Subject: Robots for our after-school coding courses

We run coding courses in several hundred schools. We own the robots, carry them from class to class and pay for every repair. We need 2,000 a year of a small programmable robot on mecanum wheels, with an arm, a gripper and a tipping load bed.

In a lesson the robot follows a line on a printed mat, slips sideways into a bay, picks up a block at least 100 mm ahead of its nose and puts it into its own bed. The blocks are 30 or 40 mm cubes of up to 100 g. Some are open cups, so the gripper must stay level while the arm moves. The bed carries 200 g, wherever the blocks land, and tips to at least 40 degrees. Lanes are 200 mm wide, and 0.3 m/s is fast enough. Children lift the robot, so keep it below 1.5 kg.

School rules limit the battery to 3.7 V nominal, and whatever encloses it must meet UL 94 V-0. Plan on two hours at an average of 5.5 W, then three hours on our 5 V, 1.5 A USB-C chargers.

At least six of our add-on modules must be plugged in at once. They have 5264-type plugs, four pins at 2.5 mm, and mount with 4 mm pegs on an 8 mm grid.

Our technicians have hand tools and a drawer of spares. They must be able to change any motor or worn wheel part without soldering.

We aim at 240 dollars a robot. The builder is a light sheet-metal and plastics shop. It can't weld, and its assemblers are seasonal, so nothing may need fitting by hand.

**Design reasoning**

**What the lesson asks of the arm**

1. *Reach.* Two links of 84 mm and a gripper that holds 80 mm ahead of the wrist put the block 252 mm from the turret's axis at most (10 + 2 × 84 × cos 15° + 80). In the lowest pose the pads' lower edge is 16 mm above the mat and the block is 139 mm ahead of the nose. The pads are 11.2 mm high, so they end at 27 mm, below the top of a 30 mm cube.

2. *A level wrist without a wrist motor.* One choice is a servo in each joint. At full reach its shoulder would hold the payload (0.24 N m), a gripper of about 75 g (0.15 N m) and two 39 g servos at elbow and wrist (0.09 N m). That is 0.48 N m before any sheet metal, against the 0.4 N m that a small bus servo is rated for. I use parallelograms instead. Both servos stay at the shoulder: one swings the upper arm, the other turns a 21 mm crank whose rod moves the forearm. Two more rods and a triangle at the elbow keep the wrist level. The wrist only shifts, so the block's distance ahead of it doesn't load the servos. With 250 g for payload, gripper and forearm, each holds at most 0.25 × 9.81 × 0.084 = 0.21 N m. It also saves a servo. The elbow must stay between 30 and 150 degrees, or a parallelogram folds flat.

3. *Two servos in line.* They face each other outside two folded cheeks. The upper arm is screwed to the right servo's horn and runs on a brass pin on the left one. Misalignment would bind it, and nobody may adjust it by hand, so 2 mm dowels place both cheeks on their stand, with every dowel hole held to a position of 0.05 mm.

**Turning the arm to the bed**

4. The turret turns 245 degrees, from the nose round to the bed, with stops about 2 degrees beyond each end. The extended arm tilts it with about 0.46 N m. On the servo's horn alone, all of that would go into the servo's output bearing, a costly spare. A thin 45 × 55 × 6 ball bearing takes it instead, and the servo only turns.

5. The robot stays on its wheels: the arm's moment about the front axle is about 0.43 N m, and the other 1.2 kg, near the middle, hold with 1.2 × 9.81 × 0.0725 = 0.85 N m.

**Holding a 100 g cube**

6. Two fingers with 24-tooth gears at their roots mesh at 18 mm, so one micro servo closes both through a 12-tooth pinion. Its rated 0.07 N m becomes 0.14 N m, shared by two fingers with the pads 44 mm from their pivots: 1.6 N a pad. With a friction of 0.5, two pads hold 1.6 N; the cube weighs 1 N. The pads open to about 70 mm.

**Tipping a badly loaded bed**

7. With 200 g against the front wall, the bed needs about 0.18 N m at its hinge. A servo on the hinge would exceed the small bed servo's rated 0.15 N m. A 21 mm lift arm and a link need most about a third of the way up: 0.16 N m × 13.2/20.2 = 0.105 N m. An 82 degree stroke tips the bed by about 50 degrees.

8. If a hand holds the bed down, the stalled servo would push 0.45 N m / 3.6 mm = 125 N through the link, 12 mm above the bed plate. That bends the plate's 17 mm net width to some 230 MPa, above the yield of 5052-H32. At every start the controller must therefore set the servo's torque limit to 0.15 N m, which gives 41 N; a spare servo so has it too. This limit isn't in the model yet.

**Wheels that wear, motors that are cheap**

9. Each 65 mm wheel has nine soft rollers on steel pins, trapped between two rim halves. Three screws open it, so a worn roller is a spare of its own.

10. Encoder motors with separate wheel bearings would steer better, but four sets strain the price. I take plain TT gearmotors, whose own bushes carry the wheels. At 120 rpm the robot runs at 0.41 m/s unloaded. At 0.3 m/s about 0.024 N m a wheel is left, or 2.9 N of push.

**A body without welds**

11. Two flat plates on posts would need a bracket for each motor. One folded chassis of 1.5 mm 5052 carries the motors on its side walls, and its wings cover the space between the wheels. A belly plate closes it, and two screwed decks carry turret and controller. Large windows save mass.

12. In the sheet metal, threads that technicians use often are clinched steel nuts. Where an M3 nut lacks its 4.8 mm to the edge, or an M4 nut its 6.9 mm, the sheet is tapped and the torque limited. The belly plate's tabs are sized by this: 9 mm wide, they would leave its M3 nuts only 4.5 mm, so they are 9.6 mm wide and all eight nuts have their 4.8 mm.

**One cell for everything**

13. A 3,000 mAh 18650 holds 11.1 Wh: 2.0 hours at 5.5 W. All drives at stall would draw an estimated 14.5 A, so I choose a 20 A cell and a 15 A fuse. Converters raise 3.7 V to 6 V for the servos. Both controller shells and the key in their front wall are V-0 PC-ABS, since plain ABS would fail the battery rule.

14. Four module sockets stand on each side. Nose and wings have holes on the module grid. Four reflective sensors look at the line from 6.4 mm.

15. The arm's leads rise through the turret's hub; those of gripper and sensor run on inside the arm channels. The leads that go down into the chassis have 50 to 120 mm of slack there, so that the controller can lie open beside the robot with them still plugged in; several don't reach yet, as their sockets then lie at least 84 mm further out, and those on the far side about 170 mm. Their loops must grow, and the reach is to be tested.

**Making**

- Body, turret, arm and bed sheets: 5052, nearly all 1.5 or 2 mm, laser-cut and mostly folded, with inside radii of one thickness. The arm stand's legs drop beside its ears, so a multi-slide forms them.
- Crank, rods, triangle and lift link: flat 6061-T6, laser-cut, with reamed pivots.
- Bushes, pivot spacers and shoulder pin: turned brass.
- Rims, wheel centres, housings, fingers and controller: injection-moulded, with drafted walls. The turret bearing's seats are machined afterwards.
- Rollers: 72,000 a year, TPE moulded over nylon cores.
- Circuit boards: five, of FR4.
- Bought: motors, servos, bearing, cell, switch, screws and clinched parts.

**Assembly and service**

1. Screw switch and motors into the chassis; add belly plate and wheels.
2. Fit the decks, then build the turret.
3. Fit cheeks, servos, upper arm, forearm, gripper and rods. The left cheek's front screw goes in with the upper arm swung back.
4. Lay in the cell, plug in the leads and close the controller.
5. Add the bed's drive and the bed. Sweep each joint and store its zero in software.

**Check against the brief**

- 200 mm lanes: met, 169 mm wide.
- 0.3 m/s: to be tested, above all sideways.
- Below 1.5 kg: not shown yet. My goal was 1.2 kg; the pieces add up to about 1.36 kg, to which leads and the boards' components must still be added.
- Blocks 100 mm ahead: met, 139 mm. Grip on 100 g: to be tested.
- Block into the bed: reach met; turned round, the arm holds it about 90 mm behind the front wall of the 150 mm long bed. The model's motion lets go about 35 mm above the bed's floor, so a lower release must be worked out. How gently an open cup lands there is to be tested.
- Following a line and slipping sideways into a bay: to be tested.
- Level gripper: met by links and rods of the same 84 mm, apart from play in the pivots.
- Bed, 200 g and 40 degrees: met, 0.105 of 0.15 N m and about 50 degrees.
- 3.7 V: met.
- V-0: not shown. The floor under the cell is only 1 mm thick, so its grade must be rated V-0 at 1 mm. The small pieces in the shells' walls enclose the cell too, and plain ABS, PC or PA6 would have no rating there. So the key is V-0 PC-ABS like the shells, the light ring V-0 PC, and the module sockets are a V-0 type.
- Two hours: to be tested; the sum leaves no margin. An ageing cell will fall short, so a larger one or a lower draw must be found.
- Three-hour charge: to be tested. At 1.4 A I expect 2.5 hours, with the robot off.
- Six modules plugged in: met, eight sockets. Places to mount them: missed. The nose has only four peg holes, enough for one or two modules, so each wing has twelve more on the 8 mm grid, in two fields of 2 × 3. With one module a field, nose and wings together have five or six places. Whether six modules fit beside wheels, controller and main switch must be worked out from their size and the spacing of their pegs.
- Repairs without soldering: met, but slow. Motor leads end on the main board, so a motor change also means taking off the bed and opening the controller. The turret's servo lies beneath the whole arm.
- No welding: met, by folds and screws. No hand fitting: open; the shoulder pin's play is 0.07 mm, the servo screws' 0.1 mm, so their stack must be worked out.
- 240 dollars: not costed; the parts list must be priced before release. Plain motors, one servo type for three axes and folded sheet serve it.
- Weak spots: without encoders the robot drifts, and the gearbox bushes will wear. The wheels' screws cut their threads in plastic, which frequent changes will wear out. These screws need metal threads, the bushes a calculated life, and the drift a correction by line sensors or encoders. The line sensors' pin order must be confirmed before boards are ordered. The model still lacks both a sure place for the sixth module and a confirmed pin order.

design.py (build123d, millimetres) builds the pieces and their assembly, and ends with product, the parts list, where each made piece names the folder of its shop programs. Its other words: bodies: what moves as one, the first standing still; joins: how the copies of a body hold; joints: a tree, each at 0 in the pose drawn; stops: copies that meet at the end of a range; loops: pins that close a linkage; couples: gears, screws, belts and cables; rolls: how it runs on the floor; cables: drawn only; order: each copy with the way it comes from, and how far; show: about six seconds of the product at work; along: threaded on before the wire is fixed; carries: the load of its use; yearly: how many are made in a year; spec: the ratings, loads, sizes and flows of such a product; drives: what moves each axis; tools: tool points with their payload; tolerances: datums, sizes and fits that matter, by piece. Part 1 of 4:

FILE: design.py
"""Classroom mecanum robot with a linkage arm, a gripper and a tipping bed. The nose points to -y, +x is the robot's left."""

import math
from collections import defaultdict, namedtuple
from functools import cache

from build123d import *


CUT, KEEP = Mode.SUBTRACT, Mode.INTERSECT
X, Y, Z = Vector(1, 0, 0), Vector(0, 1, 0), Vector(0, 0, 1)
SIDES = (1, -1)  # left, right

# Sheet metal: the inside radius of each bend is one thickness
SHEET, PLATE = 1.5, 2.0
BEND, PLATE_BEND = 2 * SHEET, 2 * PLATE
RELIEF = 1.5
VENT_W, VENT_PITCH = 1.1, 2.15
M2, M3, M4 = 2.0, 3.0, 4.0
M2_CLEAR, M3_CLEAR, M4_CLEAR = 2.2, 3.4, 4.5
M2_CLOSE = 2.1  # drilled in a jig, where the screw also locates
CLINCH_HOLE, SMALL_CLINCH_HOLE = 5.4, 4.2  # for self-clinching nuts and standoffs, M4 and M3
M2_SINK, PIN_SINK = 4.5, 5.6  # ISO 10642, M2 and M2.5
# A clinch nut has 4.8 (M3) or 6.9 (M4) to every edge. Where there is less, the sheet itself is tapped: M4 takes 0.6 N m there, M3 0.25 N m, M2 0.12 N m.
DOWEL_D, DOWEL_L, DOWEL_SLIP = 2, 6, 2.05  # pressed into the stand, a slip fit in the cheeks
DOWEL_POSITION = 0.05  # the zone for each dowel hole's axis, which hardened bushes in the jig hold
GRID, GRID_HOLE = 8, 4.2  # the building-block grid of the add-on modules

# Mouldings
DRAFT, PIN_DRAFT, SHUT_OFF = 1.0, 0.6, 3.5  # the last where steel shuts on steel
CORNER_R, ROOT_R = 1.0, 0.5  # inside corners between walls, and at the roots of bosses and ribs
SMALL_TAPPER, SMALL_PILOT, SMALL_CLEAR = 2.2, 1.7, 2.5
CASE_PILOT = 1.9  # wider, in the stiff PC-ABS
LARGE_TAPPER, LARGE_PILOT, LARGE_CLEAR = 2.9, 2.3, 3.2

# Wheels
WHEEL_R, WHEEL_W, WHEELBASE, TRACK = 32.5, 28, 145, 141
ROLLERS, ROLLER_R, ROLLER_END_R, ROLLER_L = 9, 6.2, 4.9, 25
ROLLER_CIRCLE, ROLLER_GAP = WHEEL_R - ROLLER_R, 0.6
CORE_D, CORE_L = 6.4, 26.8
PIN_D, PIN_L = 2, 32
LOBE_FACE, LOBE_ANGLE, RIM_PARTING = CORE_L / 2 + 0.2, 22, 9.6
LOBE = [(-12, 0.06), (-9.5, 0.42), (-6.5, 0.85), (-1.5, 1), (4, 0.88), (10.5, 0.48), (17.5, 0.12), (24, 0)]  # degrees from its middle, share of its height
RIM_ROWS = [(7.4, 21.6, 29.8, 0.9), (RIM_PARTING, 22.9, 31.3, 1), (11.7, 22.1, 30.6, 0.92), (12.8, 21.3, 28.7, 0.83), (13.4, 20.6, 25.9, 0.76), (13.7, 19.9, 22.8, 0.7), (WHEEL_W / 2, 19.2, 19.6, 0.65)]  # z, root, tip, width
DRUM_R, DRUM_TOP, DRUM_FLANGE, SOCKET_END = 14, 9.6, 2, -18.5
RIM_SCREW_R, RIM_SCREWS = 16.6, 3
WHEELS = {"front left": (1, -1, 1, 30), "rear left": (1, 1, -1, 8.5), "front right": (-1, -1, -1, 6.5), "rear right": (-1, 1, 1, 5)}  # side, end, hand, angle

# TT gearmotor: shaft 5.4 with flats 3.7 apart, holes 17.5 apart
TT_SHAFT, TT_FLATS, TT_SHAFT_L = 5.4, 3.7, 9
TT_NOSE, TT_BOX, TT_END, TT_W, TT_H = 11.2, 26, 53, 18.8, 22.4
TT_HOLES, TT_PEG = [(20.6, 8.75), (20.6, -8.75)], 11

# Chassis
CHASSIS_X, CHASSIS_TOP, CHASSIS_BOTTOM = 51, 56, 19.5
NOSE_Y, NOSE_KNEE, NOSE_TOP_Y, TAIL_Y = -108.5, 43.5, -91.5, 103
SIDE_BEND_Y = -76
BELLY_SCREW_Y, BELLY_SCREW_Z = 95.5, 26.5
COVER_X, COVER_HALF, COVER_KNEE, COVER_SCREW_Y = 76.5, 39, 47.5, 32.7  # the covers between the wheels are wings of the chassis
SWITCH_X, SWITCH_D = 58.5, 12
TOP_WINDOWS, WINDOW_X = [(-50, -18), (0, 50), (56, 94)], 33  # under the decks
BELLY_WINDOWS = [(-100, -66), (-44, -3), (3, 47), (53, 95)]
LINE_Y, LINE_SIZE, LINE_SCREW_X, LINE_POST = -55, (56, 18), 24.5, 6  # line sensor
LINE_EYES, EYE_CLIP_D, EYE_CLIP_Y = [((k - 1.5) * 11.2, -4.6) for k in range(4)], 2.5, 1.9  # Vishay TCRT5000, and the holes for its clips

# Decks
DECK_TOP, DECK_X, DECK_FOOT_X, DECK_SCREW_X = 67.5, 31.5, 35.5, 40.5
DECK_FRONT, DECK_JOINT, DECK_REAR = -94.5, -4.5, 98.5
DECK_FEET = [(-81, -72), (-9.5, -17.5), (87.5, 95)]  # screw, spare hole
SKIRT_X, SKIRT_LOW, SKIRT_END = 44.5, (49, 57), 81
STRUT_SCREWS = [(20, -10), (-20, -10)]
DECK_SCREWS = [(s * DECK_SCREW_X, y) for y, _ in DECK_FEET for s in SIDES] + STRUT_SCREWS

# Turret
TURRET_Y, HOOD_HALF, HOOD_CORNER, HOOD_TOP, HOOD_BOTTOM = -60, 31.25, 36.5, 100, 68
HOOD_SCREWS = [(u, z) for u in (-14, 14) for z in (74.5, 94.5)]
FRAME_SCREWS = [(18 * a, 18 * b) for a in SIDES for b in SIDES]
TURRET_WINDOW = 21, 21, 13.5, 3  # half width, half length, corner, radius
BEARING_D, BEARING_BORE, BEARING_W = 55, 45, 6  # 6709
BEARING_Z = 102.5
TABLE_Z = BEARING_Z + BEARING_W
HOUSING_D, RING_D, RING_BORE, TABLE_D = 61, 69, 52, 48
RING_SCREWS = [(18 * a, 25.5 * b) for a in SIDES for b in SIDES]
TABLE_SCREWS = [(8 * a, 18 * b) for a in SIDES for b in SIDES]
TABLE_WAY_R, TABLE_WAY_ANGLE, TABLE_WAY_SIZE, TABLE_BUSH_WALL = 16, 150, (7, 11), 1.1  # it passes a JST XH plug, 9.8 x 5.7
TURRET_RANGE = (-185, 60)
STOP_ANGLE, STOP_W, STOP_LEAD = 332, 4, 11  # a lug on the hub meets two in the housing, 2 degrees past each end
TURRET_SERVO_TURN = -90  # its case points ahead, and leaves 260 degrees to the cables
STAND_TOP, STAND_FOOT_R = 118, 20.7
STAND_FEET = [(STAND_FOOT_R, 0), (0, STAND_FOOT_R), (-STAND_FOOT_R, 0), (0, -STAND_FOOT_R)]
CHEEK_SCREW, TIE_SCREW = (8.5, -24.5), (8.5, -9.5)  # the front screw of each cheek, and the right cheek's rear one
HEEL_SCREW = (5, -4)  # the left cheek's rear screw, which a key reaches between the upper arm's flanks
CHEEK_DOWELS = [(7.5, -17.5), (3, 2.5)]  # they bring the two servos in line
STAND_SCREWS = [CHEEK_SCREW, (-CHEEK_SCREW[0], CHEEK_SCREW[1]), HEEL_SCREW, (-TIE_SCREW[0], TIE_SCREW[1])]
STAND_DOWELS = [(s * x, y) for s in SIDES for x, y in CHEEK_DOWELS]

# Bus servos, about their output: 25-tooth spline of 5.9, disc horn with four holes on a 14 mm circle
SERVO_NEAR, SERVO_FAR, SERVO_W, SERVO_DEPTH = 7, 24, 25, 26
SERVO_HOLES = [(u, v) for u in (7.5, 21.5) for v in (10.5, -10.5)]
SLIM_W, SLIM_DEPTH, SLIM_IDLER, SLIM_HOLES = 20, 31, 3.5, [(u, v) for u in (13.5, 21) for v in (6.5, -6.5)]  # the bed's servo
SPLINE_D, SPLINE_TEETH, SPLINE_L = 5.9, 25, 3.2
HORN_D, HORN_FACE, HORN_T, HORN_CIRCLE = 19, 4, 1.8, 7
HORN_HOLES = [(HORN_CIRCLE, 0), (0, HORN_CIRCLE), (-HORN_CIRCLE, 0), (0, -HORN_CIRCLE)]
HORN_BORE = 5.6

# Arm: points are (y, z)
LINK, TAIL = 84, 21
UPPER_ANGLE, FOREARM_ANGLE = 135, 225
SHOULDER = Vector(-70, 137.5)
ELBOW = SHOULDER + Vector(LINK, 0).rotate(Axis.Z, UPPER_ANGLE)
WRIST = ELBOW + Vector(LINK, 0).rotate(Axis.Z, FOREARM_ANGLE)
CRANK_ARM = Vector(-TAIL, 0).rotate(Axis.Z, FOREARM_ANGLE)
REAR_ARM, FRONT_ARM = Vector(21, 19), Vector(-13, 20)
LINK_GAP, END_PLAY = 0.5, 0.2
BUSH_SEAT, BUSH_D, BUSH_FLANGE_D, BUSH_FLANGE_T = 6, 5.95, 7.6, 0.8  # its end bears on the sheet round the clinch nut's shank
LINK_SEAT, LINK_JOURNAL = 5, 4.95
BUSH_HEAD = END_PLAY + BUSH_FLANGE_T
SLEEVE_BORE, LEAD_IN, SPACER_D, TAIL_THREAD = 3.2, 0.3, 7, 8
CAPTIVE_WASHERS = {6: 0.5, 8: 0.5, 10: 1.2, 16: 1.2}  # their height, by the screw's length: the long screws also carry a spring washer
UPPER_X, CHEEK_X = 11, 17.5  # outer faces
FOREARM_X = UPPER_X + LINK_GAP + SHEET
WRIST_X = FOREARM_X + LINK_GAP + SHEET
CRANK_X = CHEEK_X - HORN_FACE
JOURNAL_SEAT, JOURNAL_D, JOURNAL_L, JOURNAL_BORE = 7, 6.93, 4.2, 2.7  # the pin that carries the upper arm's left flank
REAR_ROD_X = CHEEK_X + LINK_GAP + PLATE
TRIANGLE_X = REAR_ROD_X + LINK_GAP + PLATE
FRONT_ROD_X = WRIST_X + LINK_GAP + PLATE
SHORT_SPACER = TRIANGLE_X - PLATE - FRONT_ROD_X
ELBOW_SPACER = TRIANGLE_X - PLATE - FOREARM_X - BUSH_HEAD
TAIL_SPACER = 2 * UPPER_X - PLATE
HORN_SPACER = CHEEK_X - HORN_FACE - UPPER_X
UPPER_WEB, FOREARM_WEB, EYE = 15, 21, 5
UPPER_WEB_START, UPPER_NECK = 23, 9.5
UPPER_CLIPS, FOREARM_CLIPS, CLIP_HOLE = [(29, 9), (63.5, 9)], [(18.5, 11.5), (54, 5.5)], 3.2

# Gripper and sensor head: y is measured from the wrist's axis, z from the wrist's underside
WRIST_DROP = 11.5
FINGER_X, FINGER_Y, MODULE, FINGER_TEETH = 9, -35.5, 0.75, 24
PINION_TEETH, PINION_SHIFT, PINION_ANGLE = 12, 0.3, 60
PINION_AT = Vector(-FINGER_X, FINGER_Y) + Vector(MODULE * ((FINGER_TEETH + PINION_TEETH) / 2 + PINION_SHIFT), 0).rotate(Axis.Z, PINION_ANGLE)
PALM_H, PALM_RIM, PALM_WALL, PALM_COVER = 11.5, 3.2, 1.8, 2.2
GATE_POCKET_D, GATE_POCKET = 9, 0.5  # in the cover, for the mark of the pinion's gate
FINGER_Z, FINGER_H, GEAR_H, POST_D = -11.2, 7.7, 4, SMALL_CLINCH_HOLE
FINGER_FLOOR, FLOOR_R = 1.6, 0.6  # under the fingers' pockets, and the radius round it
POST_L = 14  # the fingers turn on steel standoffs
FINGER_PIVOTS = [(s * FINGER_X, FINGER_Y) for s in SIDES]
BRACKET_SCREWS = [(s * 8, -41) for s in SIDES]
PALM_SCREWS = [(0, -45), (15.3, -19), (-15.3, -19)]
PALM_FIXING = (9, -13)
PAD_AT, PAD_ANGLE = (29.9, -33.5), -60  # the pads are turned out until they are parallel on a 30 mm block
MICRO_NEAR, MICRO_FAR, MICRO_W, MICRO_EARS, MICRO_SPLINE = 6, 17.3, 12.1, (-8.5, 19.8), 4.8  # 23.3 x 12.1, 20-tooth spline
MICRO_CREST = 0.2  # the radius on the spline's teeth, and in the pinion's grooves
HEAD_SCREW_X, HEAD_SCREW_Y, HEAD_BACK_Y, BRACKET_Y, BRACKET_TOP = 8, -39.8, -34.3, -31.2, 32.5
HEAD_W, HEAD_H, HEAD_D, HEAD_WALL, HEAD_CORNER = 32.5, 23.5, 12.5, 1.5, 4
HEAD_BOARD_Z, HEAD_BOARD_T, HEAD_BOSS_X = 3.5, 1.2, 11
WINDOW_W, WINDOW_H, WINDOW_T = 20.5, 15, 1

# Controller, about its middle
CASE_Y, CASE_HALF_W, CASE_HALF_L, CASE_CORNER, CASE_WALL = 48, 44, 50, 22, 2
CASE_FOOT = 41.5, 43.5, 18.5  # half width, half length, corner
CASE_WAYS, CASE_WAY_SIZE = [(20.5, -5), (-20.5, -5)], (10, 62)  # cable ways in the floor
SEAM_Z, ROOF_Z, CASE_FLOOR = 76, 110.5, 69.3
MOUNT_SCREWS, MOUNT_SEAT_Z = [(37.5 * a, 16 * b) for a in SIDES for b in SIDES], 78
ROOF_SCREWS = [(22.5 * a, 32 * b) for a in SIDES for b in SIDES]
ROOF_WAY, ROOF_WAY_D = (-6, 20), 10  # it passes a JST PH plug, 7.8 x 4.5
BOARD_T, MAIN_Z, MAIN_SCREWS = 1.6, 91.3, [(13 * a, 34 * b) for a in SIDES for b in SIDES]
MAIN_HALF_W, MAIN_FRONT, MAIN_REAR = 26, -47.3, 43
PORT_Z, PORT_PITCH, PORT_W, PORT_H, PORT_D, PORT_FACE = 99, 15, 12.4, 5.2, 8, 30.6  # Molex 5264 type, four pins at 2.5
PORT_YS = [(k - 1.5) * PORT_PITCH for k in range(4)]
PORT_BOARD_X, PORT_BOARD_SIZE, PORT_SCREWS = 20.3, (15, 60), [(16.5, 15), (16.5, -15)]
# The main board's sockets, (x, y) as it hangs
SOCKETS = {"front left": (22, -35.7), "switch": (22.6, -27.4), "bus": (22.6, -17.5), "line": (22, -4.4), "left ports": (22, 8.6), "rear left": (22, 17.6), "cell": (14.3, 6),
           "front right": (-22, -37), "gripper": (-22, -28.9), "bed": (-22, -19.8), "turret": (-22, -10.7), "sensor": (-22, -0.6), "right ports": (-22, 10.5), "rear right": (-22, 19.6)}
SERVICE_LOOP = 120
LANES = {"front left": 26, "rear left": 22, "switch": 18, "bus": 14, "line": 10, "front right": 26, "rear right": 22, "gripper": 18, "sensor": 14, "turret": 10}  # where it lies, from the middle
PORT_PLUG, LINE_PLUG = (-1, 0), (0, 5.2)  # on their boards
USB_Y, USB_Z, USB_WAY, USB_EDGE = 30.5, 89.7, (12.8, 7), 28  # the way for a USB-C plug's body, 12.35 x 6.5, in the right wall, and the board's edge behind it
LIGHT_Y, LIGHT_Z, LIGHT_SIZE, LIGHT_T = -49.9, 89.7, (12.6, 6.8), 1.2
LIGHT_WINDOWS, LIGHT_WINDOW = [(s * 5.5, LIGHT_Z) for s in SIDES], (1.2, 2.6)  # behind the ring
KEY_X, KEY_Z, STEM_DROP = 15, 88.5, 4  # Alps SKHH side-push switch: its stem is 4 from the board
CELL_D, CELL_L, CELL_Y = 18.4, 67, -30  # 18650 with its protection board
CELL_Z = CASE_FLOOR - 0.8 + CELL_D / 2  # in a shallow trough
CELL_RIBS = 10, 22, CELL_L - 10  # from its front end; its JST VH plug, 16.5 high, hangs between the last two
CELL_PAD = 8, 14, 6  # the main board squeezes it on to the cell

# Bed: points are (y, z)
PLATE_Z, PLATE_HALF, PLATE_FRONT, PLATE_REAR = 111.5, 26.5, 4, 103
PLATE_TOP = PLATE_Z + SHEET
HINGE, HINGE_RISE, HINGE_X = Vector(93.5, 125), 12, 17
HINGE_SCREW_X, LUG_SCREW_X, HINGE_SCREW_DY = 22.5, 12, 5.5
HINGE_SCREWS = [(a * HINGE_SCREW_X, HINGE.X + b * HINGE_SCREW_DY) for a in SIDES for b in SIDES]
BED_Z, BED_X, BED_FRONT, BED_WALL_END, BED_REAR = HINGE.Y + HINGE_RISE, 46.5, -4, 136.5, 146
BED_WALL, BED_WING = 150, 160
LIFT, LIFT_SERVO_X, LIFT_REACH = Vector(49.5, 125), 16.5, 28.5
LIFT_PIN, LIFT_LUG = LIFT - Vector(21, 0), Vector(57, 130)
IDLER_X = LIFT_SERVO_X - SLIM_DEPTH - SLIM_IDLER
LIFT_LEG_X = IDLER_X - LINK_GAP - SHEET
LIFT_LINK_X = LIFT_LEG_X - SHORT_SPACER - PLATE
LUG_SCREWS = [(-28.5, LIFT_LUG.X + dy) for dy in (-4, 4)]
CRADLE_SCREWS, REST_SCREWS = [(8, 32), (-10, LIFT.X)], [(2.5, 14), (-2.5, 14)]
IDLER_BOSS_D = 6.5
FORK_W, FORK_RISE, FORK_SLOT, FORK_LEAN = 14, 3, IDLER_BOSS_D + 0.1, 10  # the cradle's fork takes the lift link's force from the idler boss, in a slot square to the link


# ---------------------------------------------------------------- sketches


Eye = namedtuple("Eye", "u v r")  # the round end of a link, about its pivot


def round_eye(before, eye, after):
    """The two rounded corners that lead an outline round an eye, along its tangents."""
    angles = []
    for other, way in ((before, 1), (after, -1)):
        du, dv = other[0] - eye.u, other[1] - eye.v
        angles.append(math.atan2(dv, du) + way * math.acos(eye.r / math.hypot(du, dv)))
    quarter = (angles[1] - angles[0]) % math.tau / 4
    far = eye.r / math.cos(quarter)
    return [(eye.u + far * math.cos(a), eye.v + far * math.sin(a), eye.r) for a in (angles[0] + quarter, angles[0] + 3 * quarter)]


def outline(*corners):
    """A face through corners (u, v) or (u, v, radius), and round eyes."""
    if sum(a[0] * b[1] - b[0] * a[1] for a, b in zip(corners, corners[1:] + corners[:1])) < 0:
        corners = corners[::-1]
    corners = [c for a, b, d in zip(corners[-1:] + corners, corners, corners[1:] + corners[:1]) for c in (round_eye(a, b, d) if isinstance(b, Eye) else [b])]
    points, turns = [Vector(c[0], c[1]) for c in corners], []
    for k, (corner, p) in enumerate(zip(corners, points)):
        radius = corner[2] if len(corner) > 2 else 0
        back, on = (points[k - 1] - p).normalized(), (points[(k + 1) % len(points)] - p).normalized()
        half = math.radians(back.get_angle(on)) / 2
        setback = radius / math.tan(half)
        turns.append((p + back * setback, p + (back + on).normalized() * radius * (1 / math.sin(half) - 1), p + on * setback) if radius else (p,))
    edges = []
    for turn, following in zip(turns, turns[1:] + turns[:1]):
        if len(turn) > 1:
            edges.append(Edge.make_three_point_arc(*turn))
        if (following[0] - turn[-1]).length > 1e-6:
            edges.append(Edge.make_line(turn[-1], following[0]))
    return Face(Wire(edges))


def mirrored(*corners):
    """An outline that is symmetric about u = 0, from its half at +u."""
    return outline(*corners, *[(-c[0], *c[1:]) for c in corners[::-1]])


def rect(u0, v0, u1, v1, radius=0):
    return outline((u0, v0, radius), (u1, v0, radius), (u1, v1, radius), (u0, v1, radius))


def octagon(half_u, half_v, corner, radius=0):
    return mirrored((half_u - corner, -half_v, radius), (half_u, corner - half_v, radius), (half_u, half_v - corner, radius), (half_u - corner, half_v, radius))


def strip(*path, t=SHEET):
    """The section of a folded sheet, whose metal lies to the right of the path."""
    points = [Vector(*p) for p in path]
    rights = [(b - a).normalized().cross(Z) for a, b in zip(points, points[1:])]
    near, far = [], []
    for p, a, b in zip(points, rights[:1] + rights, rights + rights[-1:]):
        turn, q = a.cross(b).Z, p + (a + b) * (t / (1 + a.dot(b)))
        radii = (0, 0) if abs(turn) < 1e-9 else (2 * t, t) if turn < 0 else (t, 2 * t)
        near.append((p.X, p.Y, radii[0]))
        far.append((q.X, q.Y, radii[1]))
    return outline(*near, *far[::-1])


def pattern(face, centres):
    return Sketch([Pos(*tuple(c)[:2]) * face for c in centres])


def disc(d, centre=(0, 0)):
    return Pos(*tuple(centre)[:2]) * Face(Wire.make_circle(d / 2))


def discs(d, centres):
    return pattern(disc(d), centres)


def slot(du, dv, centre=(0, 0)):
    """A slot with round ends."""
    return Pos(*centre) * rect(-du / 2, -dv / 2, du / 2, dv / 2, min(du, dv) / 2)


def vents(count, length, centre):
    """A row of vent slots along u."""
    return pattern(slot(VENT_W, length), [(centre[0] + (k - (count - 1) / 2) * VENT_PITCH, centre[1]) for k in range(count)])


def polar(radius, angle):
    return radius * math.cos(math.radians(angle)), radius * math.sin(math.radians(angle))


def spline_shaft(d, teeth, crest=0):
    """A servo's serration; crest is the radius on its teeth."""
    return outline(*[(*polar(d / 2 - 0.25 * (k % 2), k * 180 / teeth), 0 if k % 2 else crest) for k in range(2 * teeth)])


def gear(teeth, phase, shift=0, backlash=0.12):
    """An involute spur gear of 20 degrees, with a tooth at the angle phase."""
    pitch = MODULE * teeth / 2
    base, root, tip = pitch * math.cos(math.radians(20)), pitch + (shift - 1.25) * MODULE, pitch + (shift + 1) * MODULE
    thickness = MODULE * (math.pi / 2 + 2 * shift * math.tan(math.radians(20))) - backlash
    roll = lambda r: math.tan(math.acos(base / r)) - math.acos(base / r)
    half = lambda r: math.degrees(thickness / (2 * pitch) + roll(pitch) - roll(max(r, base)))
    edges = []
    for k in range(teeth):
        middle = phase + k * 360 / teeth
        rise, fall = ([polar(r, middle + s * half(r)) for r in (root, base, pitch + shift * MODULE, tip)] for s in (-1, 1))
        edges += [Edge.make_line(*rise[:2]), Edge.make_three_point_arc(*rise[1:]), Edge.make_line(rise[3], fall[3]), Edge.make_three_point_arc(*fall[:0:-1]),
                  Edge.make_line(fall[1], fall[0]), Edge.make_line(fall[0], polar(root, middle + 360 / teeth - half(root)))]
    return Face(Wire(edges))


def level(z):
    """The plane at height z; a sketch on it is (x, y)."""
    return Plane.XY.offset(z)


def side(x):
    """The plane at x, facing +x; a sketch on it is (y, z)."""
    return Plane.YZ.offset(x)


def front(y):
    """The plane at y, facing -y; a sketch on it is (x, z)."""
    return Plane.XZ.offset(-y)


def slope(top, low):
    """The outer face of a sloping left wall from top to low, both (x, z); a sketch on it is (y, height along the slope from top)."""
    return Plane((top[0], 0, top[1]), x_dir=Y, z_dir=(top[1] - low[1], 0, low[0] - top[0]))


def facing(point, way, across=None):
    """The place of a piece whose z points that way."""
    return Plane(point, x_dir=across or (Y if abs(way.X) > 0.5 else X), z_dir=way).location


def at(x, point):
    return Vector(x, point.X, point.Y)


def creases(shape, angle):
    """The edges at which a shape's skin turns by more than that angle."""
    normals = defaultdict(list)
    for face in shape.faces():
        for edge in face.edges():
            normals[edge].append(face.normal_at(edge @ 0.5))
    return ShapeList(edge for edge, pair in normals.items() if pair[0].get_angle(pair[-1]) > angle)


# ---------------------------------------------------------------- chassis


def side_cover():
    """The left wing of the chassis."""
    shoulder = COVER_X - (CHASSIS_TOP - COVER_KNEE)
    gill = outline((-5.5, -3.7, 0.4), (-0.7, -3.7, 0.4), (5.5, 3.7, 0.4), (0.7, 3.7, 0.4))
    with BuildPart() as cover:
        extrude(Plane.XZ * strip((CHASSIS_X - BEND, CHASSIS_TOP), (shoulder, CHASSIS_TOP), (COVER_X, COVER_KNEE), (COVER_X, CHASSIS_BOTTOM)), COVER_HALF, both=True)
        extrude(side(COVER_X) * mirrored((26, CHASSIS_BOTTOM), (22, CHASSIS_BOTTOM + 4, 1)), -SHEET, mode=CUT)
        extrude(side(COVER_X) * pattern(gill, [((k - 2.5) * 8.6, 34.3) for k in range(6)]), -SHEET, mode=CUT)
        extrude(side(COVER_X) * discs(M3_CLEAR, [(s * COVER_SCREW_Y, BELLY_SCREW_Z) for s in SIDES]), -SHEET, mode=CUT)
        extrude(level(CHASSIS_TOP) * discs(GRID_HOLE, [(SWITCH_X + a * GRID / 2, b * k * GRID) for a in SIDES for b in SIDES for k in (2, 3, 4)]), -SHEET, mode=CUT)  # for the modules' pegs; free ones are vents
    return cover.part


def make_chassis():
    flat, fold = CHASSIS_X - BEND, CHASSIS_TOP - BEND
    end, gap = TAIL_Y - BEND, COVER_HALF + RELIEF
    wall = side(CHASSIS_X - SHEET / 2)
    nose_slope = Plane((0, NOSE_Y, NOSE_KNEE), x_dir=X, z_dir=(0, NOSE_KNEE - CHASSIS_TOP, NOSE_TOP_Y - NOSE_Y))
    with BuildPart() as chassis:
        for y0, y1 in ((SIDE_BEND_Y, -gap), (gap, end - RELIEF)):
            extrude(front(y1) * strip((flat, CHASSIS_TOP), (CHASSIS_X, CHASSIS_TOP), (CHASSIS_X, fold)), y1 - y0)
        extrude(wall * outline((NOSE_Y + 0.5, CHASSIS_BOTTOM, 1), (NOSE_Y + 0.5, NOSE_KNEE, 3), (NOSE_TOP_Y - 1, CHASSIS_TOP - 1, 3), (SIDE_BEND_Y - RELIEF, CHASSIS_TOP - 1),
                               (SIDE_BEND_Y - RELIEF, fold), (-gap, fold), (-gap, CHASSIS_BOTTOM, 1)), SHEET / 2, both=True)
        extrude(wall * outline((gap, fold), (end - RELIEF, fold), (end - RELIEF, fold - RELIEF), (end + 1, fold - RELIEF), (end + 1, CHASSIS_BOTTOM, 1), (gap, CHASSIS_BOTTOM, 1)), SHEET / 2, both=True)
        for s in SIDES:  # motor seats
            extrude(wall * disc(8, (s * WHEELBASE / 2, WHEEL_R)), SHEET, both=True, mode=CUT)
            extrude(wall * disc(M4_CLEAR, (s * (WHEELBASE / 2 - TT_PEG), WHEEL_R)), SHEET, both=True, mode=CUT)
            extrude(wall * discs(M3_CLEAR, [(s * (WHEELBASE / 2 - u), WHEEL_R + v) for u, v in TT_HOLES] + [(s * BELLY_SCREW_Y, BELLY_SCREW_Z)]), SHEET, both=True, mode=CUT)
        add(side_cover())
        mirror(about=Plane.YZ)
        extrude(strip((NOSE_Y, CHASSIS_BOTTOM), (NOSE_Y, NOSE_KNEE), (NOSE_TOP_Y, CHASSIS_TOP), (TAIL_Y, CHASSIS_TOP), (TAIL_Y, CHASSIS_BOTTOM)).moved(Plane.YZ.location), flat, both=True)
        extrude(front(NOSE_Y) * discs(GRID_HOLE, [(k * GRID, 32) for k in (-3, -1, 1, 3)]), -SHEET, mode=CUT)
        extrude(front(NOSE_Y) * discs(M2_CLEAR, [(k * 16.5, 24) for k in (-2.5, -1.5, -0.5, 0.5, 1.5, 2.5)]), -SHEET, mode=CUT)
        top = level(CHASSIS_TOP)
        for s in SIDES:
            extrude(nose_slope * vents(7, 5, (s * 32.5, 11.3)), -SHEET, mode=CUT)
            extrude(top * pattern(slot(11, GRID_HOLE), [(s * 20, -80.5 + k * GRID) for k in range(3)]), -SHEET, mode=CUT)
        extrude(top * discs(M3_CLEAR, [(i * GRID, -80.5 + k * GRID) for i in (-1, 0, 1) for k in range(3)]), -SHEET, mode=CUT)
        extrude(top * discs(CLINCH_HOLE, DECK_SCREWS), -SHEET, mode=CUT)
        extrude(top * disc(SWITCH_D + 0.2, (SWITCH_X, 0)), -SHEET, mode=CUT)
        for y0, y1 in TOP_WINDOWS:
            extrude(top * rect(-WINDOW_X, y0, WINDOW_X, y1, 4), -SHEET, mode=CUT)
        extrude(front(TAIL_Y) * pattern(rect(-17, 25, 17, 47, 4), [(s * 21, 0) for s in SIDES]), SHEET, mode=CUT)
    return chassis.part


def make_belly_plate():
    inner, wing, high, fold = CHASSIS_X - SHEET, COVER_X - SHEET, BELLY_SCREW_Z + 4.8, CHASSIS_BOTTOM + BEND
    tab, wing_half = 4.8, COVER_HALF - RELIEF
    step = BELLY_SCREW_Y - tab - RELIEF
    with BuildPart() as belly:
        extrude(level(CHASSIS_BOTTOM) * outline((0, NOSE_Y + 2.5), (inner - BEND, NOSE_Y + 2.5, 2), (inner - BEND, -step), (inner - 0.5, -step), (inner - 0.5, -wing_half), (wing - BEND, -wing_half),
                                                (wing - BEND, wing_half), (inner - 0.5, wing_half), (inner - 0.5, step), (inner - BEND, step), (inner - BEND, TAIL_Y - 2), (0, TAIL_Y - 2)), SHEET)
        for x, y, half, screws in ((inner, -BELLY_SCREW_Y, tab, [0]), (inner, BELLY_SCREW_Y, tab, [0]), (wing, 0, wing_half, [-COVER_SCREW_Y, COVER_SCREW_Y])):
            extrude(front(y) * strip((x, fold), (x, CHASSIS_BOTTOM), (x - BEND, CHASSIS_BOTTOM)), half, both=True)
            extrude(side(x) * outline((y - half, fold), (y + half, fold), (y + half, high, 2), (y - half, high, 2)), -SHEET)
            extrude(side(x) * discs(SMALL_CLINCH_HOLE, [(y + dy, BELLY_SCREW_Z) for dy in screws]), -SHEET, mode=CUT)
        mirror(about=Plane.YZ)
        extrude(level(CHASSIS_BOTTOM) * discs(SMALL_CLINCH_HOLE, [(s * LINE_SCREW_X, LINE_Y) for s in SIDES]), SHEET, mode=CUT)
        for y0, y1 in BELLY_WINDOWS:
            extrude(level(CHASSIS_BOTTOM) * rect(-41.5, y0, 41.5, y1, 4), SHEET, mode=CUT)
        extrude(level(CHASSIS_BOTTOM) * pattern(rect(-11, -31, 11, 31, 4), [(s * 57.5, 0) for s in SIDES]), SHEET, mode=CUT)
    return belly.part


DECK_SLOPE = (DECK_X, DECK_TOP), (DECK_FOOT_X, CHASSIS_TOP + SHEET)
DECK_FLAT = DECK_X - BEND * math.tan(math.atan2(DECK_TOP - CHASSIS_TOP - SHEET, DECK_FOOT_X - DECK_X) / 2)


def deck_leg(screw, spare):
    """A deck's sloping leg with its foot, on the left."""
    y0, y1, toe = min(screw, spare) - 4, max(screw, spare) + 3.5 + (screw > spare), DECK_SCREW_X - 3
    with BuildPart() as leg:
        extrude(front(y1) * strip((DECK_FLAT - 1, DECK_TOP), *DECK_SLOPE, (toe, CHASSIS_TOP + SHEET)), y1 - y0)
        extrude(level(CHASSIS_TOP) * outline((toe, y0), (DECK_SCREW_X + 4, y0, 3.5), (DECK_SCREW_X + 4, y1, 3.5), (toe, y1)), SHEET)
        extrude(level(CHASSIS_TOP) * disc(M4_CLEAR, (DECK_SCREW_X, screw)), SHEET, mode=CUT)
        extrude(level(CHASSIS_TOP) * disc(M3_CLEAR, (DECK_SCREW_X, spare)), SHEET, mode=CUT)
    return leg.part


def make_front_deck():
    wall, low = slope(*DECK_SLOPE), -9.7
    with BuildPart() as deck:
        hem = wall.from_local_coords((0, low))
        extrude(front(DECK_JOINT - 0.5) * strip((0, DECK_TOP), DECK_SLOPE[0], (hem.X, hem.Z)), DECK_JOINT - 0.5 - DECK_FRONT)
        extrude(wall * outline((DECK_FRONT, -3), (DECK_FEET[0][0] - 5, low), (DECK_FRONT, low)), -SHEET, mode=CUT)
        for foot in DECK_FEET[:2]:
            add(deck_leg(*foot))
        mirror(about=Plane.YZ)
        extrude(level(DECK_TOP) * discs(SMALL_CLINCH_HOLE, [(x, TURRET_Y + y) for x, y in FRAME_SCREWS]), -SHEET, mode=CUT)
        extrude(level(DECK_TOP) * Pos(0, TURRET_Y) * octagon(*TURRET_WINDOW), -SHEET, mode=CUT)
    return deck.part


def make_rear_deck():
    start, strut, foot = DECK_JOINT + RELIEF, 26, CHASSIS_TOP + SHEET
    wall = slope((SKIRT_X, DECK_TOP), SKIRT_LOW)
    with BuildPart() as deck:
        extrude(front(SKIRT_END) * strip((0, DECK_TOP), (SKIRT_X, DECK_TOP), SKIRT_LOW), SKIRT_END - start)
        extrude(wall * outline((56, -12), (64, -7.2), (SKIRT_END, -7.2), (SKIRT_END, -12)), -SHEET, mode=CUT)
        extrude(wall * vents(8, 4.6, (10.5, -7.3)), -SHEET, mode=CUT)
        extrude(level(DECK_TOP) * rect(0, SKIRT_END, DECK_FLAT, DECK_REAR), -SHEET)
        add(deck_leg(*DECK_FEET[2]))
        mirror(about=Plane.YZ)
        extrude(level(DECK_TOP) * rect(-strut - RELIEF, start, strut + RELIEF, start + BEND + 1), -SHEET, mode=CUT)
        extrude(Plane.YZ * strip((start - 12, foot), (start, foot), (start, DECK_TOP), (start + BEND + 1, DECK_TOP)), strut, both=True)
        extrude(level(foot) * discs(M4_CLEAR, STRUT_SCREWS), -SHEET, mode=CUT)
        extrude(level(DECK_TOP) * discs(SMALL_CLINCH_HOLE, [(x, CASE_Y + y) for x, y in MOUNT_SCREWS]), -SHEET, mode=CUT)
        extrude(level(DECK_TOP) * Pos(0, CASE_Y - 3) * octagon(32, 34, 10, 3), -SHEET, mode=CUT)
    return deck.part


# ---------------------------------------------------------------- turret, about its axis


def make_turret_frame():
    outer, half, fold, high = HOOD_HALF - SHEET, 17.5, DECK_TOP + PLATE_BEND, HOOD_TOP - BEND
    flat = outer - PLATE_BEND
    with BuildPart() as frame:
        extrude(level(DECK_TOP) * octagon(flat, flat, flat - half - 3), PLATE)
        for turn in (Rot(0, 0, a) for a in (0, 90, 180, 270)):
            extrude(turn * (Plane.XZ * strip((outer, fold), (outer, DECK_TOP), (flat, DECK_TOP), t=PLATE)), half, both=True)
            extrude(turn * (side(outer) * mirrored((half, fold), (half, high - 2.8), (half - 2.8, high))), -PLATE)  # the corners clear the ring's nuts
            extrude(turn * (side(outer) * rect(-10.5, 76, 10.5, 93.5, 2)), -PLATE, mode=CUT)
            extrude(turn * (side(outer) * discs(M2, HOOD_SCREWS)), -PLATE, mode=CUT)
        extrude(level(DECK_TOP) * discs(M3_CLEAR, FRAME_SCREWS), PLATE, mode=CUT)
        extrude(level(DECK_TOP) * octagon(*TURRET_WINDOW), PLATE, mode=CUT)
    return frame.part


def make_turret_hood():
    flat, fold = HOOD_HALF - BEND, HOOD_TOP - BEND
    seat = level(HOOD_TOP).rotated((0, 0, TURRET_SERVO_TURN))
    with BuildPart() as hood:
        extrude(level(HOOD_TOP) * disc(42), -SHEET)  # the way for the arm's cables, round the servo's seat
        extrude(seat * outline((4.5, -13, 1.5), (22, -13), (22, 13), (4.5, 13, 1.5)), -SHEET, mode=CUT)
        extrude(level(HOOD_TOP) * disc(HORN_D + 1), -SHEET)
        opening = hood.faces().sort_by(Axis.Z)[-1]
        extrude(level(HOOD_TOP) * octagon(flat, flat, 2 * flat - (HOOD_CORNER - BEND) * math.sqrt(2)), -SHEET)
        extrude(opening, -SHEET, mode=CUT)
        for angle in range(0, 360, 45):
            turn = Rot(0, 0, angle)
            outer, root, half = (HOOD_CORNER, 5.3, 6.8) if angle % 90 else (HOOD_HALF, 18, 19.4)
            extrude(turn * (Plane.XZ * strip((outer - BEND, HOOD_TOP), (outer, HOOD_TOP), (outer, fold))), root, both=True)
            extrude(turn * (side(outer) * mirrored((half, HOOD_BOTTOM, 1), (half, fold - 1.5), (root, fold))), -SHEET)
            if not angle % 90:
                extrude(turn * (side(outer) * discs(M2_CLEAR, HOOD_SCREWS)), -SHEET, mode=CUT)
                extrude(turn * (side(outer) * vents(7, 5, (0, 80))), -SHEET, mode=CUT)
        extrude(seat * discs(M2_CLEAR, SERVO_HOLES), -SHEET, mode=CUT)
        extrude(level(HOOD_TOP) * discs(3.2, RING_SCREWS), -SHEET, mode=CUT)
    return hood.part


def make_turret_ring():
    with BuildPart() as ring:
        with BuildSketch():
            Circle(RING_D / 2)
            Circle(RING_BORE / 2, mode=CUT)
            with Locations(*RING_SCREWS):
                Circle(3.2 / 2, mode=CUT)
        extrude(amount=PLATE)
    return ring.part


def table_way(grow=0):
    """The way of the arm's leads through hub and turntable."""
    u, v = (size / 2 + grow for size in TABLE_WAY_SIZE)
    return Rot(0, 0, TABLE_WAY_ANGLE) * Pos(TABLE_WAY_R, 0) * rect(-u, -v, u, v, 2 + grow)


def make_turntable():
    with BuildPart() as table:
        with BuildSketch():
            Circle(TABLE_D / 2)
            for d, centres in ((LARGE_CLEAR, TABLE_SCREWS), (M3, STAND_FEET), (HORN_BORE, [(0, 0)]), (M3_CLEAR, HORN_HOLES)):
                with Locations(*centres):
                    Circle(d / 2, mode=CUT)
            add(table_way(TABLE_BUSH_WALL + 0.15), mode=CUT)
        extrude(amount=PLATE)
    return table.part


def make_arm_stand():
    foot, knee, ankle, toe = TABLE_Z + 2 * PLATE, 13.5, 16.5, STAND_FOOT_R - 2
    flat = knee - PLATE_BEND * math.tan(math.atan2(STAND_TOP - foot, ankle - knee) / 2)
    ear, gap, nose = CHEEK_SCREW[0] + 5, 4.2, CHEEK_SCREW[1] - 4.8
    with BuildPart() as stand:
        extrude(level(STAND_TOP) * mirrored((gap, -flat), (gap, nose, 1), (ear, nose, 3), (ear, -6.5, 1), (flat, -6.5), (flat, 6), (5, flat - 4), (5, flat)), -PLATE)
        for angle, half in ((0, 5), (90, 3), (180, 5), (270, 3)):
            turn = Rot(0, 0, angle)
            extrude(turn * (Plane.XZ * strip((flat - 1, STAND_TOP), (knee, STAND_TOP), (ankle, foot), (toe, foot), t=PLATE)), half, both=True)
            extrude(turn * (level(foot) * outline((toe, -half), (STAND_FOOT_R + 3.3, -half, 2.9), (STAND_FOOT_R + 3.3, half, 2.9), (toe, half))), -PLATE)
        extrude(level(foot) * discs(3.2, STAND_FEET), -PLATE, mode=CUT)
        extrude(level(STAND_TOP) * discs(M4, STAND_SCREWS), -PLATE, mode=CUT)
        extrude(level(STAND_TOP) * discs(DOWEL_D, STAND_DOWELS), -PLATE, mode=CUT)
    return stand.part


def cheek(lug):
    """One half of the arm's platform, on the left, about the turret's axis."""
    fold, nose, heel = STAND_TOP + PLATE_BEND, -27.7, 5
    axis = side(CHEEK_X).shift_origin((CHEEK_X, SHOULDER.X - TURRET_Y, SHOULDER.Y))
    low, toe, back = fold - SHOULDER.Y, nose - SHOULDER.X + TURRET_Y, heel - SHOULDER.X + TURRET_Y
    u, v = REAR_ARM.X, REAR_ARM.Y
    crown = [(28, 13, 2), (u + EYE, 16), Eye(u, v, EYE), (u - EYE, 16)] if lug else [(28, 11, 2), (23, 16, 2)]
    with BuildPart() as half:
        extrude(level(STAND_TOP) * outline((0.2, nose - 1), (CHEEK_X - PLATE_BEND, nose - 1), (CHEEK_X - PLATE_BEND, heel), (0.2, heel)), PLATE)
        extrude(front(heel) * strip((CHEEK_X, fold), (CHEEK_X, STAND_TOP), (CHEEK_X - PLATE_BEND, STAND_TOP), t=PLATE), heel - nose)
        extrude(axis * outline((toe, low), (back, low), (back + 1.5, low + 1), (28, low + 1, 2), *crown, (-4.5, 16, 2), (-12, 11, 2), (-12, -6.5, 1), (toe, -12, 2)), -PLATE)
        extrude(axis * disc(HORN_D - 1), -PLATE, mode=CUT)
        extrude(axis * rect(0, -7, 19.5, 7, 2), -PLATE, mode=CUT)
        extrude(axis * discs(M2_CLOSE, SERVO_HOLES), -PLATE, mode=CUT)
        extrude(level(STAND_TOP) * discs(M4_CLEAR, [CHEEK_SCREW, TIE_SCREW if lug else HEEL_SCREW]), PLATE, mode=CUT)
        extrude(level(STAND_TOP) * discs(DOWEL_SLIP, CHEEK_DOWELS), PLATE, mode=CUT)
        if lug:
            extrude(axis * disc(SMALL_CLINCH_HOLE, REAR_ARM), -PLATE, mode=CUT)
        else:  # its sunk screws clear the crank
            with Locations(*[axis * Pos(u, v, -PLATE) * Rot(180, 0, 0) for u, v in SERVO_HOLES]):
                CounterSinkHole(M2_CLOSE / 2, M2_SINK / 2, PLATE, 90)
    return half.part


def make_left_cheek():
    return cheek(False)


def make_right_cheek():
    return mirror(cheek(True), Plane.YZ)


def make_tie_plate():
    """It lies on the right cheek's foot, against the bend."""
    x, y = STAND_SCREWS[3]
    with BuildPart() as tie:
        extrude(outline((PLATE_BEND - CHEEK_X, y - 4.5, 2), (-0.3, y - 4.5, 2), (-0.3, 13, 2), (-7.3, 13, 2), (-7.3, 0, 2), (PLATE_BEND - CHEEK_X, 0, 2)), PLATE)
        extrude(disc(M4_CLEAR, (x, y)), PLATE, mode=CUT)
        extrude(slot(2.4, 4.5, (-3.8, 8.5)), PLATE, mode=CUT)
    return tie.part


# ---------------------------------------------------------------- arm: a link lies along x from its first pivot


def channel(half, web, start, end):
    """The web and the two bends of an arm channel, with its vent slots."""
    with BuildPart() as back:
        extrude(side(start) * strip((web - BEND, half), (web, half), (web, -half), (web - BEND, -half)), end - start)
        extrude(front(web) * vents(11, 9, (LINK / 2, 0)), SHEET, mode=CUT)
    return back.part


def make_upper_arm():
    """+z is the left side, +y the front."""
    fold, start, end = UPPER_WEB - BEND, UPPER_WEB_START, LINK - 7
    elbow_end = [(end, fold), (end + 1, fold - 1), (end + 3, fold - 1, 1), Eye(LINK, 0, EYE), (LINK - 12, 5, 1), (36, 5, 1), (32, 2.5, 1)]
    with BuildPart() as arm:
        add(channel(UPPER_X, UPPER_WEB, start, end))
        for s in SIDES:
            extrude(level(s * UPPER_X) * outline((start, fold), *elbow_end, (21, 2.5, 6), (6, -7), (0, UPPER_NECK), (start - 1.5, UPPER_NECK, 1.5)), -s * SHEET)
            extrude(level(s * UPPER_X) * disc(HORN_D + 1), -s * SHEET)
        extrude(disc(SMALL_CLINCH_HOLE, (LINK, 0)), UPPER_X, both=True, mode=CUT)
        extrude(disc(JOURNAL_SEAT), UPPER_X, mode=CUT)
        extrude(discs(3.2, HORN_HOLES), UPPER_X, mode=CUT)  # lets a driver through to the horn's screws
        extrude(discs(CLIP_HOLE, UPPER_CLIPS), UPPER_X, mode=CUT)
        extrude(disc(HORN_BORE), -UPPER_X, mode=CUT)
        extrude(discs(M2_CLOSE, HORN_HOLES), -UPPER_X, mode=CUT)
    return arm.part


def make_forearm():
    """+z is the right side, +y the front of the arm."""
    fold, start, end, notch = FOREARM_WEB - BEND, -8.5, 67.5, 62.5
    mouths = [[(notch, fold), (59.5, 13.3, 2.4), (66, 9.3, 2.4), (74.5, fold - 0.7, 2)], [(end, fold), (end + 1, fold - 1), (74, fold - 1, 2)]]  # the right one takes the nut of the wrist's pin
    rest = [Eye(LINK, 0, EYE), (LINK - 7.6, 0.5, 1), (51.5, 0.5, 1), (45, 7, 1), (14.1, 7, 1), Eye(0, 0, EYE), (-9.1, 2, 1), (-11.9, 2, 1), Eye(-TAIL, 0, EYE), (start - 2.5, fold - 1)]
    with BuildPart() as arm:
        add(channel(FOREARM_X, FOREARM_WEB, start, end))
        extrude(level(FOREARM_X) * rect(notch, fold, end, FOREARM_WEB), -BEND, mode=CUT)
        for s, mouth in zip(SIDES, mouths):
            extrude(level(s * FOREARM_X) * outline((start, fold), *mouth, *rest), -s * SHEET)
        extrude(discs(BUSH_SEAT, [(0, 0), (-TAIL, 0)]), FOREARM_X, both=True, mode=CUT)
        extrude(disc(SMALL_CLINCH_HOLE, (LINK, 0)), FOREARM_X, both=True, mode=CUT)
        extrude(discs(CLIP_HOLE, FOREARM_CLIPS), -FOREARM_X, mode=CUT)
    return arm.part


def rod_link(far_hole):
    with BuildPart() as rod:
        extrude(outline(Eye(0, 0, EYE), (4, 9, 2), (LINK - 2.6, 9, 2), Eye(LINK, 0, EYE), (LINK - 8.4, 2, 1), (8.4, 2, 1)), PLATE / 2, both=True)
        Hole(LINK_SEAT / 2)
        with Locations((LINK, 0)):
            Hole(far_hole / 2)
    return rod.part


def make_rod():
    return rod_link(SMALL_CLINCH_HOLE)


def make_drive_rod():
    return rod_link(SLEEVE_BORE)

def make_crank():
    with BuildPart() as crank:
        with BuildSketch():
            Circle(HORN_D / 2 + 0.5)
            SlotCenterPoint((TAIL / 2, 0), (TAIL, 0), 2 * EYE)
            Circle(JOURNAL_SEAT / 2, mode=CUT)
            with Locations((TAIL, 0)):
                Circle(SMALL_CLINCH_HOLE / 2, mode=CUT)
        extrude(amount=PLATE)
        with Locations(*[Pos(u, v) * Rot(180, 0, 0) for u, v in HORN_HOLES]):
            CounterSinkHole(M2_CLEAR / 2, M2_SINK / 2, PLATE, 90)
    return crank.part


def make_horn_spacer():
    with BuildPart() as spacer:
        with BuildSketch():
            Circle(HORN_D / 2 + 0.5)
            Circle(HORN_BORE / 2, mode=CUT)
            with Locations(*HORN_HOLES):
                Circle(M2_CLEAR / 2, mode=CUT)
        extrude(amount=HORN_SPACER)
    return spacer.part


def make_triangle():
    pivots = [(0, 0), (REAR_ARM.X, REAR_ARM.Y), (FRONT_ARM.X, FRONT_ARM.Y)]
    with BuildPart() as triangle:
        with BuildSketch():
            Polygon(*pivots, align=None)
            offset(amount=2.5)
            with Locations(*pivots):
                Circle(EYE)
                Circle(LINK_SEAT / 2, mode=CUT)
            add(outline((0.7, 5, 2), (12, 15.5, 1.5), (-7, 15.5, 1.5)), mode=CUT)
        extrude(amount=PLATE)
    return triangle.part


def make_wrist():
    """About the middle of its underside, below the wrist's axis."""
    flat, nose, heel, tab, axis = WRIST_X - BEND, -30.5, -1, 4.5, WRIST_DROP
    window = (-24.5, -13.5)
    u, v = FRONT_ARM.X, axis + FRONT_ARM.Y
    rear = [(nose, BEND), (heel, BEND), (heel + 1, BEND + 1), Eye(0, axis, EYE)]
    with BuildPart() as wrist:
        extrude(mirrored((flat - 1, HEAD_SCREW_Y - 4.5, 2), (flat + 2, HEAD_SCREW_Y - 1.5, 2), (flat + 2, nose - RELIEF, 1), (flat, nose - RELIEF), (flat, tab - BEND, 1.5)), SHEET)
        extrude(Plane.YZ * strip((tab - BEND, SHEET), (tab, SHEET), (tab, -9)), 8, both=True)  # for a cable tie
        fillet(wrist.edges().filter_by(Axis.Y).group_by(Axis.Z)[0], 2.5)
        extrude(front(tab) * slot(11.6, 2.2, (0, -5.8)), SHEET, mode=CUT)
        extrude(front(heel) * strip((WRIST_X, BEND), (WRIST_X, 0), (-WRIST_X, 0), (-WRIST_X, BEND)), heel - nose)
        extrude(side(WRIST_X) * outline(*rear, (nose + 4, axis + EYE, 1.5), (nose, axis - 0.5, 1.5)), -SHEET)
        extrude(side(-WRIST_X) * outline(*rear, (-4, axis + EYE), Eye(u, v, EYE), (u - EYE, axis + EYE, 1.5),
                                         (nose + 4, axis + EYE, 1.5), (nose, axis - 0.5, 1.5)), SHEET)
        extrude(side(flat) * outline((window[0], 0), (window[1], 0), (window[1], 8.5, 2), (window[0], 8.5, 2)), BEND, mode=CUT)
        extrude(Plane.YZ * disc(BUSH_SEAT, (0, axis)), WRIST_X, both=True, mode=CUT)
        extrude(Plane.YZ * disc(SMALL_CLINCH_HOLE, (u, v)), -WRIST_X, mode=CUT)
        extrude(micro_servo_window(), SHEET, mode=CUT)
        extrude(discs(M2, [(PINION_AT.X, PINION_AT.Y + y) for y in MICRO_EARS]), SHEET, mode=CUT)
        extrude(discs(POST_D, FINGER_PIVOTS), SHEET, mode=CUT)
        extrude(discs(M3, BRACKET_SCREWS), SHEET, mode=CUT)
        extrude(disc(LARGE_CLEAR, PALM_FIXING), SHEET, mode=CUT)
    return wrist.part


def micro_servo_window():
    return Pos(PINION_AT) * rect(-MICRO_W / 2 - 0.2, -MICRO_NEAR - 0.2, MICRO_W / 2 + 0.2, MICRO_FAR + 0.2, 0.5)


def make_sensor_bracket():
    half, nose = WRIST_X - BEND, HEAD_SCREW_Y - 4.5
    screws = [(s * HEAD_SCREW_X, HEAD_SCREW_Y) for s in SIDES]
    with BuildPart() as bracket:
        extrude(Plane.YZ * strip((nose, BRACKET_TOP), (BRACKET_Y, BRACKET_TOP), (BRACKET_Y, SHEET), (nose, SHEET)), half, both=True)
        fillet(bracket.edges().filter_by(Axis.Z).group_by(Axis.Y)[0], 2.5)
        extrude(level(BRACKET_TOP) * discs(M4_CLEAR, screws), -SHEET, mode=CUT)
        extrude(level(SHEET) * discs(3.2, BRACKET_SCREWS), SHEET, mode=CUT)
        extrude(front(BRACKET_Y) * rect(-7, 14, 7, 26, 2), SHEET, mode=CUT)
        ear = MICRO_W / 2 + 0.2
        extrude(front(BRACKET_Y) * rect(PINION_AT.X - ear, 0, PINION_AT.X + ear, 6, 1), BEND + 0.8, mode=CUT)  # for the servo's front ear
    return bracket.part


# ---------------------------------------------------------------- bed


def make_bed_plate():
    with BuildPart() as plate:
        extrude(mirrored((PLATE_HALF - 12, PLATE_FRONT, 2), (PLATE_HALF, PLATE_FRONT + 9, 2), (PLATE_HALF, PLATE_REAR, 1.5), (14, PLATE_REAR, 1.5), (14, 88, 3)), SHEET)
        extrude(discs(M4_CLEAR, [(x, CASE_Y + y) for x, y in ROOF_SCREWS]), SHEET, mode=CUT)
        extrude(discs(M3_CLEAR, CRADLE_SCREWS + HINGE_SCREWS), SHEET, mode=CUT)
        extrude(discs(M2_CLEAR, REST_SCREWS), SHEET, mode=CUT)
        extrude(rect(-13, 58, 13, 76, 4), SHEET, mode=CUT)  # for the servo's lead
        for s in SIDES:
            extrude(Rot(0, 0, 90) * vents(16, 5, (56, s * 20.5)), SHEET, mode=CUT)
    return plate.part


def angle_bracket(rise, half, reach, screws, hole, bore):
    """A foot on z = 0 that reaches toward +x, and a lug whose back lies at x = 0."""
    with BuildPart() as bracket:
        extrude(Plane.XZ * strip((BEND, 0), (0, 0), (0, BEND)), half, both=True)
        extrude(outline((BEND, -half), (reach, -half, 1.5), (reach, half, 1.5), (BEND, half)), SHEET)
        extrude(Plane.YZ * outline((-half, BEND), (half, BEND), Eye(0, rise, EYE)), SHEET)
        extrude(Plane.YZ * disc(bore, (0, rise)), SHEET, mode=CUT)
        extrude(discs(hole, screws), SHEET, mode=CUT)
    return bracket.part


def make_hinge_bracket():
    return angle_bracket(HINGE_RISE, 9.5, PLATE_HALF - HINGE_X + SHEET, [(HINGE_SCREW_X - HINGE_X + SHEET, s * HINGE_SCREW_DY) for s in SIDES], M3, SMALL_CLINCH_HOLE)


def make_hinge_lug():
    return angle_bracket(HINGE_RISE, 9.5, 11, [(HINGE_X + LINK_GAP + SHEET - LUG_SCREW_X, s * HINGE_SCREW_DY) for s in SIDES], M3_CLEAR, BUSH_SEAT)


LIFT_LUG_X = LIFT_LINK_X + PLATE + LINK_GAP + SHEET


def make_lift_lug():
    return angle_bracket(BED_Z - LIFT_LUG.Y, 7.5, 11, [(LIFT_LUG_X - x, y - LIFT_LUG.X) for x, y in LUG_SCREWS], M3_CLEAR, SMALL_CLINCH_HOLE)


def make_bed_rest():
    half, top = 5, BED_Z - PLATE_TOP
    with BuildPart() as rest:
        extrude(Plane.YZ * strip((18, 0), (5, 0), (8.5, top), (16, top)), half, both=True)
        fillet(rest.edges().filter_by(Axis.Z).group_by(Axis.Y)[-1], 2.5)
        extrude(discs(M2, REST_SCREWS), SHEET, mode=CUT)
    return rest.part


def make_servo_cradle():
    face, y0, y1, axis = LIFT_SERVO_X + SHEET, LIFT.X - SERVO_FAR, LIFT.X - HORN_D / 2 - 0.7, LIFT.Y - PLATE_TOP
    left, right, y2, y3 = face - BEND, IDLER_X + BEND, LIFT.X - FORK_W / 2, LIFT.X + FORK_W / 2
    with BuildPart() as cradle:
        extrude(outline((left, y0), (left, y1), (0, y1, 3), (0, y3, 2), (right, y3), (right, y2), (-11, y2, 2), (-11, y0)), SHEET)
        extrude(front(y3) * strip((right, 0), (IDLER_X, 0), (IDLER_X, axis + FORK_RISE)), FORK_W)  # the fork
        extrude(side(IDLER_X) * Pos(LIFT.X, axis) * Rot(0, 0, FORK_LEAN) * slot(FORK_SLOT, 2 * FORK_SLOT, (0, FORK_SLOT / 2)), SHEET, mode=CUT)
        fillet(cradle.edges().filter_by(Axis.X).group_by(Axis.Z)[-1], 1)
        extrude(front(y1) * strip((face, axis + SLIM_W / 2), (face, 0), (left, 0)), y1 - y0)
        fillet(cradle.edges().filter_by(Axis.X).group_by(Axis.Z)[-1], 2)
        extrude(side(face) * discs(M2_CLEAR, [(LIFT.X - u, axis + v) for u, v in SLIM_HOLES]), -SHEET, mode=CUT)
        extrude(discs(M3, CRADLE_SCREWS), SHEET, mode=CUT)
    return cradle.part


def make_lift_arm():
    """About the servo's axis."""
    left, half, fold = LIFT_SERVO_X + HORN_FACE + SHEET, 4, BEND - LIFT_REACH
    with BuildPart() as arm:
        extrude(strip((left, fold), (left, -LIFT_REACH), (LIFT_LEG_X, -LIFT_REACH), (LIFT_LEG_X, fold)), half, both=True)
        for x, eye in ((left - SHEET, HORN_D), (LIFT_LEG_X, 2 * EYE)):
            extrude(side(x) * rect(fold, -half, 0, half), SHEET)
            extrude(side(x) * disc(eye), SHEET)
        extrude(side(LIFT_LEG_X) * (disc(2 * EYE, LIFT_PIN - LIFT) & rect(fold, -EYE, 0, EYE)), SHEET)
        extrude(side(left) * discs(M2_CLEAR, HORN_HOLES), -SHEET, mode=CUT)
        extrude(side(left) * disc(HORN_BORE + 1), -SHEET, mode=CUT)
        extrude(side(LIFT_LEG_X) * disc(BUSH_SEAT), SHEET, mode=CUT)
        extrude(side(LIFT_LEG_X) * disc(SMALL_CLINCH_HOLE, LIFT_PIN - LIFT), SHEET, mode=CUT)
    return arm.part


def make_lift_link():
    length = (LIFT_LUG - LIFT_PIN).length
    with BuildPart() as link:
        with BuildSketch():
            SlotCenterPoint((length / 2, 0), (length, 0), 8.4)
            with Locations((0, 0), (length, 0)):
                Circle(LINK_SEAT / 2, mode=CUT)
        extrude(amount=PLATE)
    return link.part


BED_SCREWS = [(a * LUG_SCREW_X, HINGE.X + b * HINGE_SCREW_DY) for a in SIDES for b in SIDES] + LUG_SCREWS
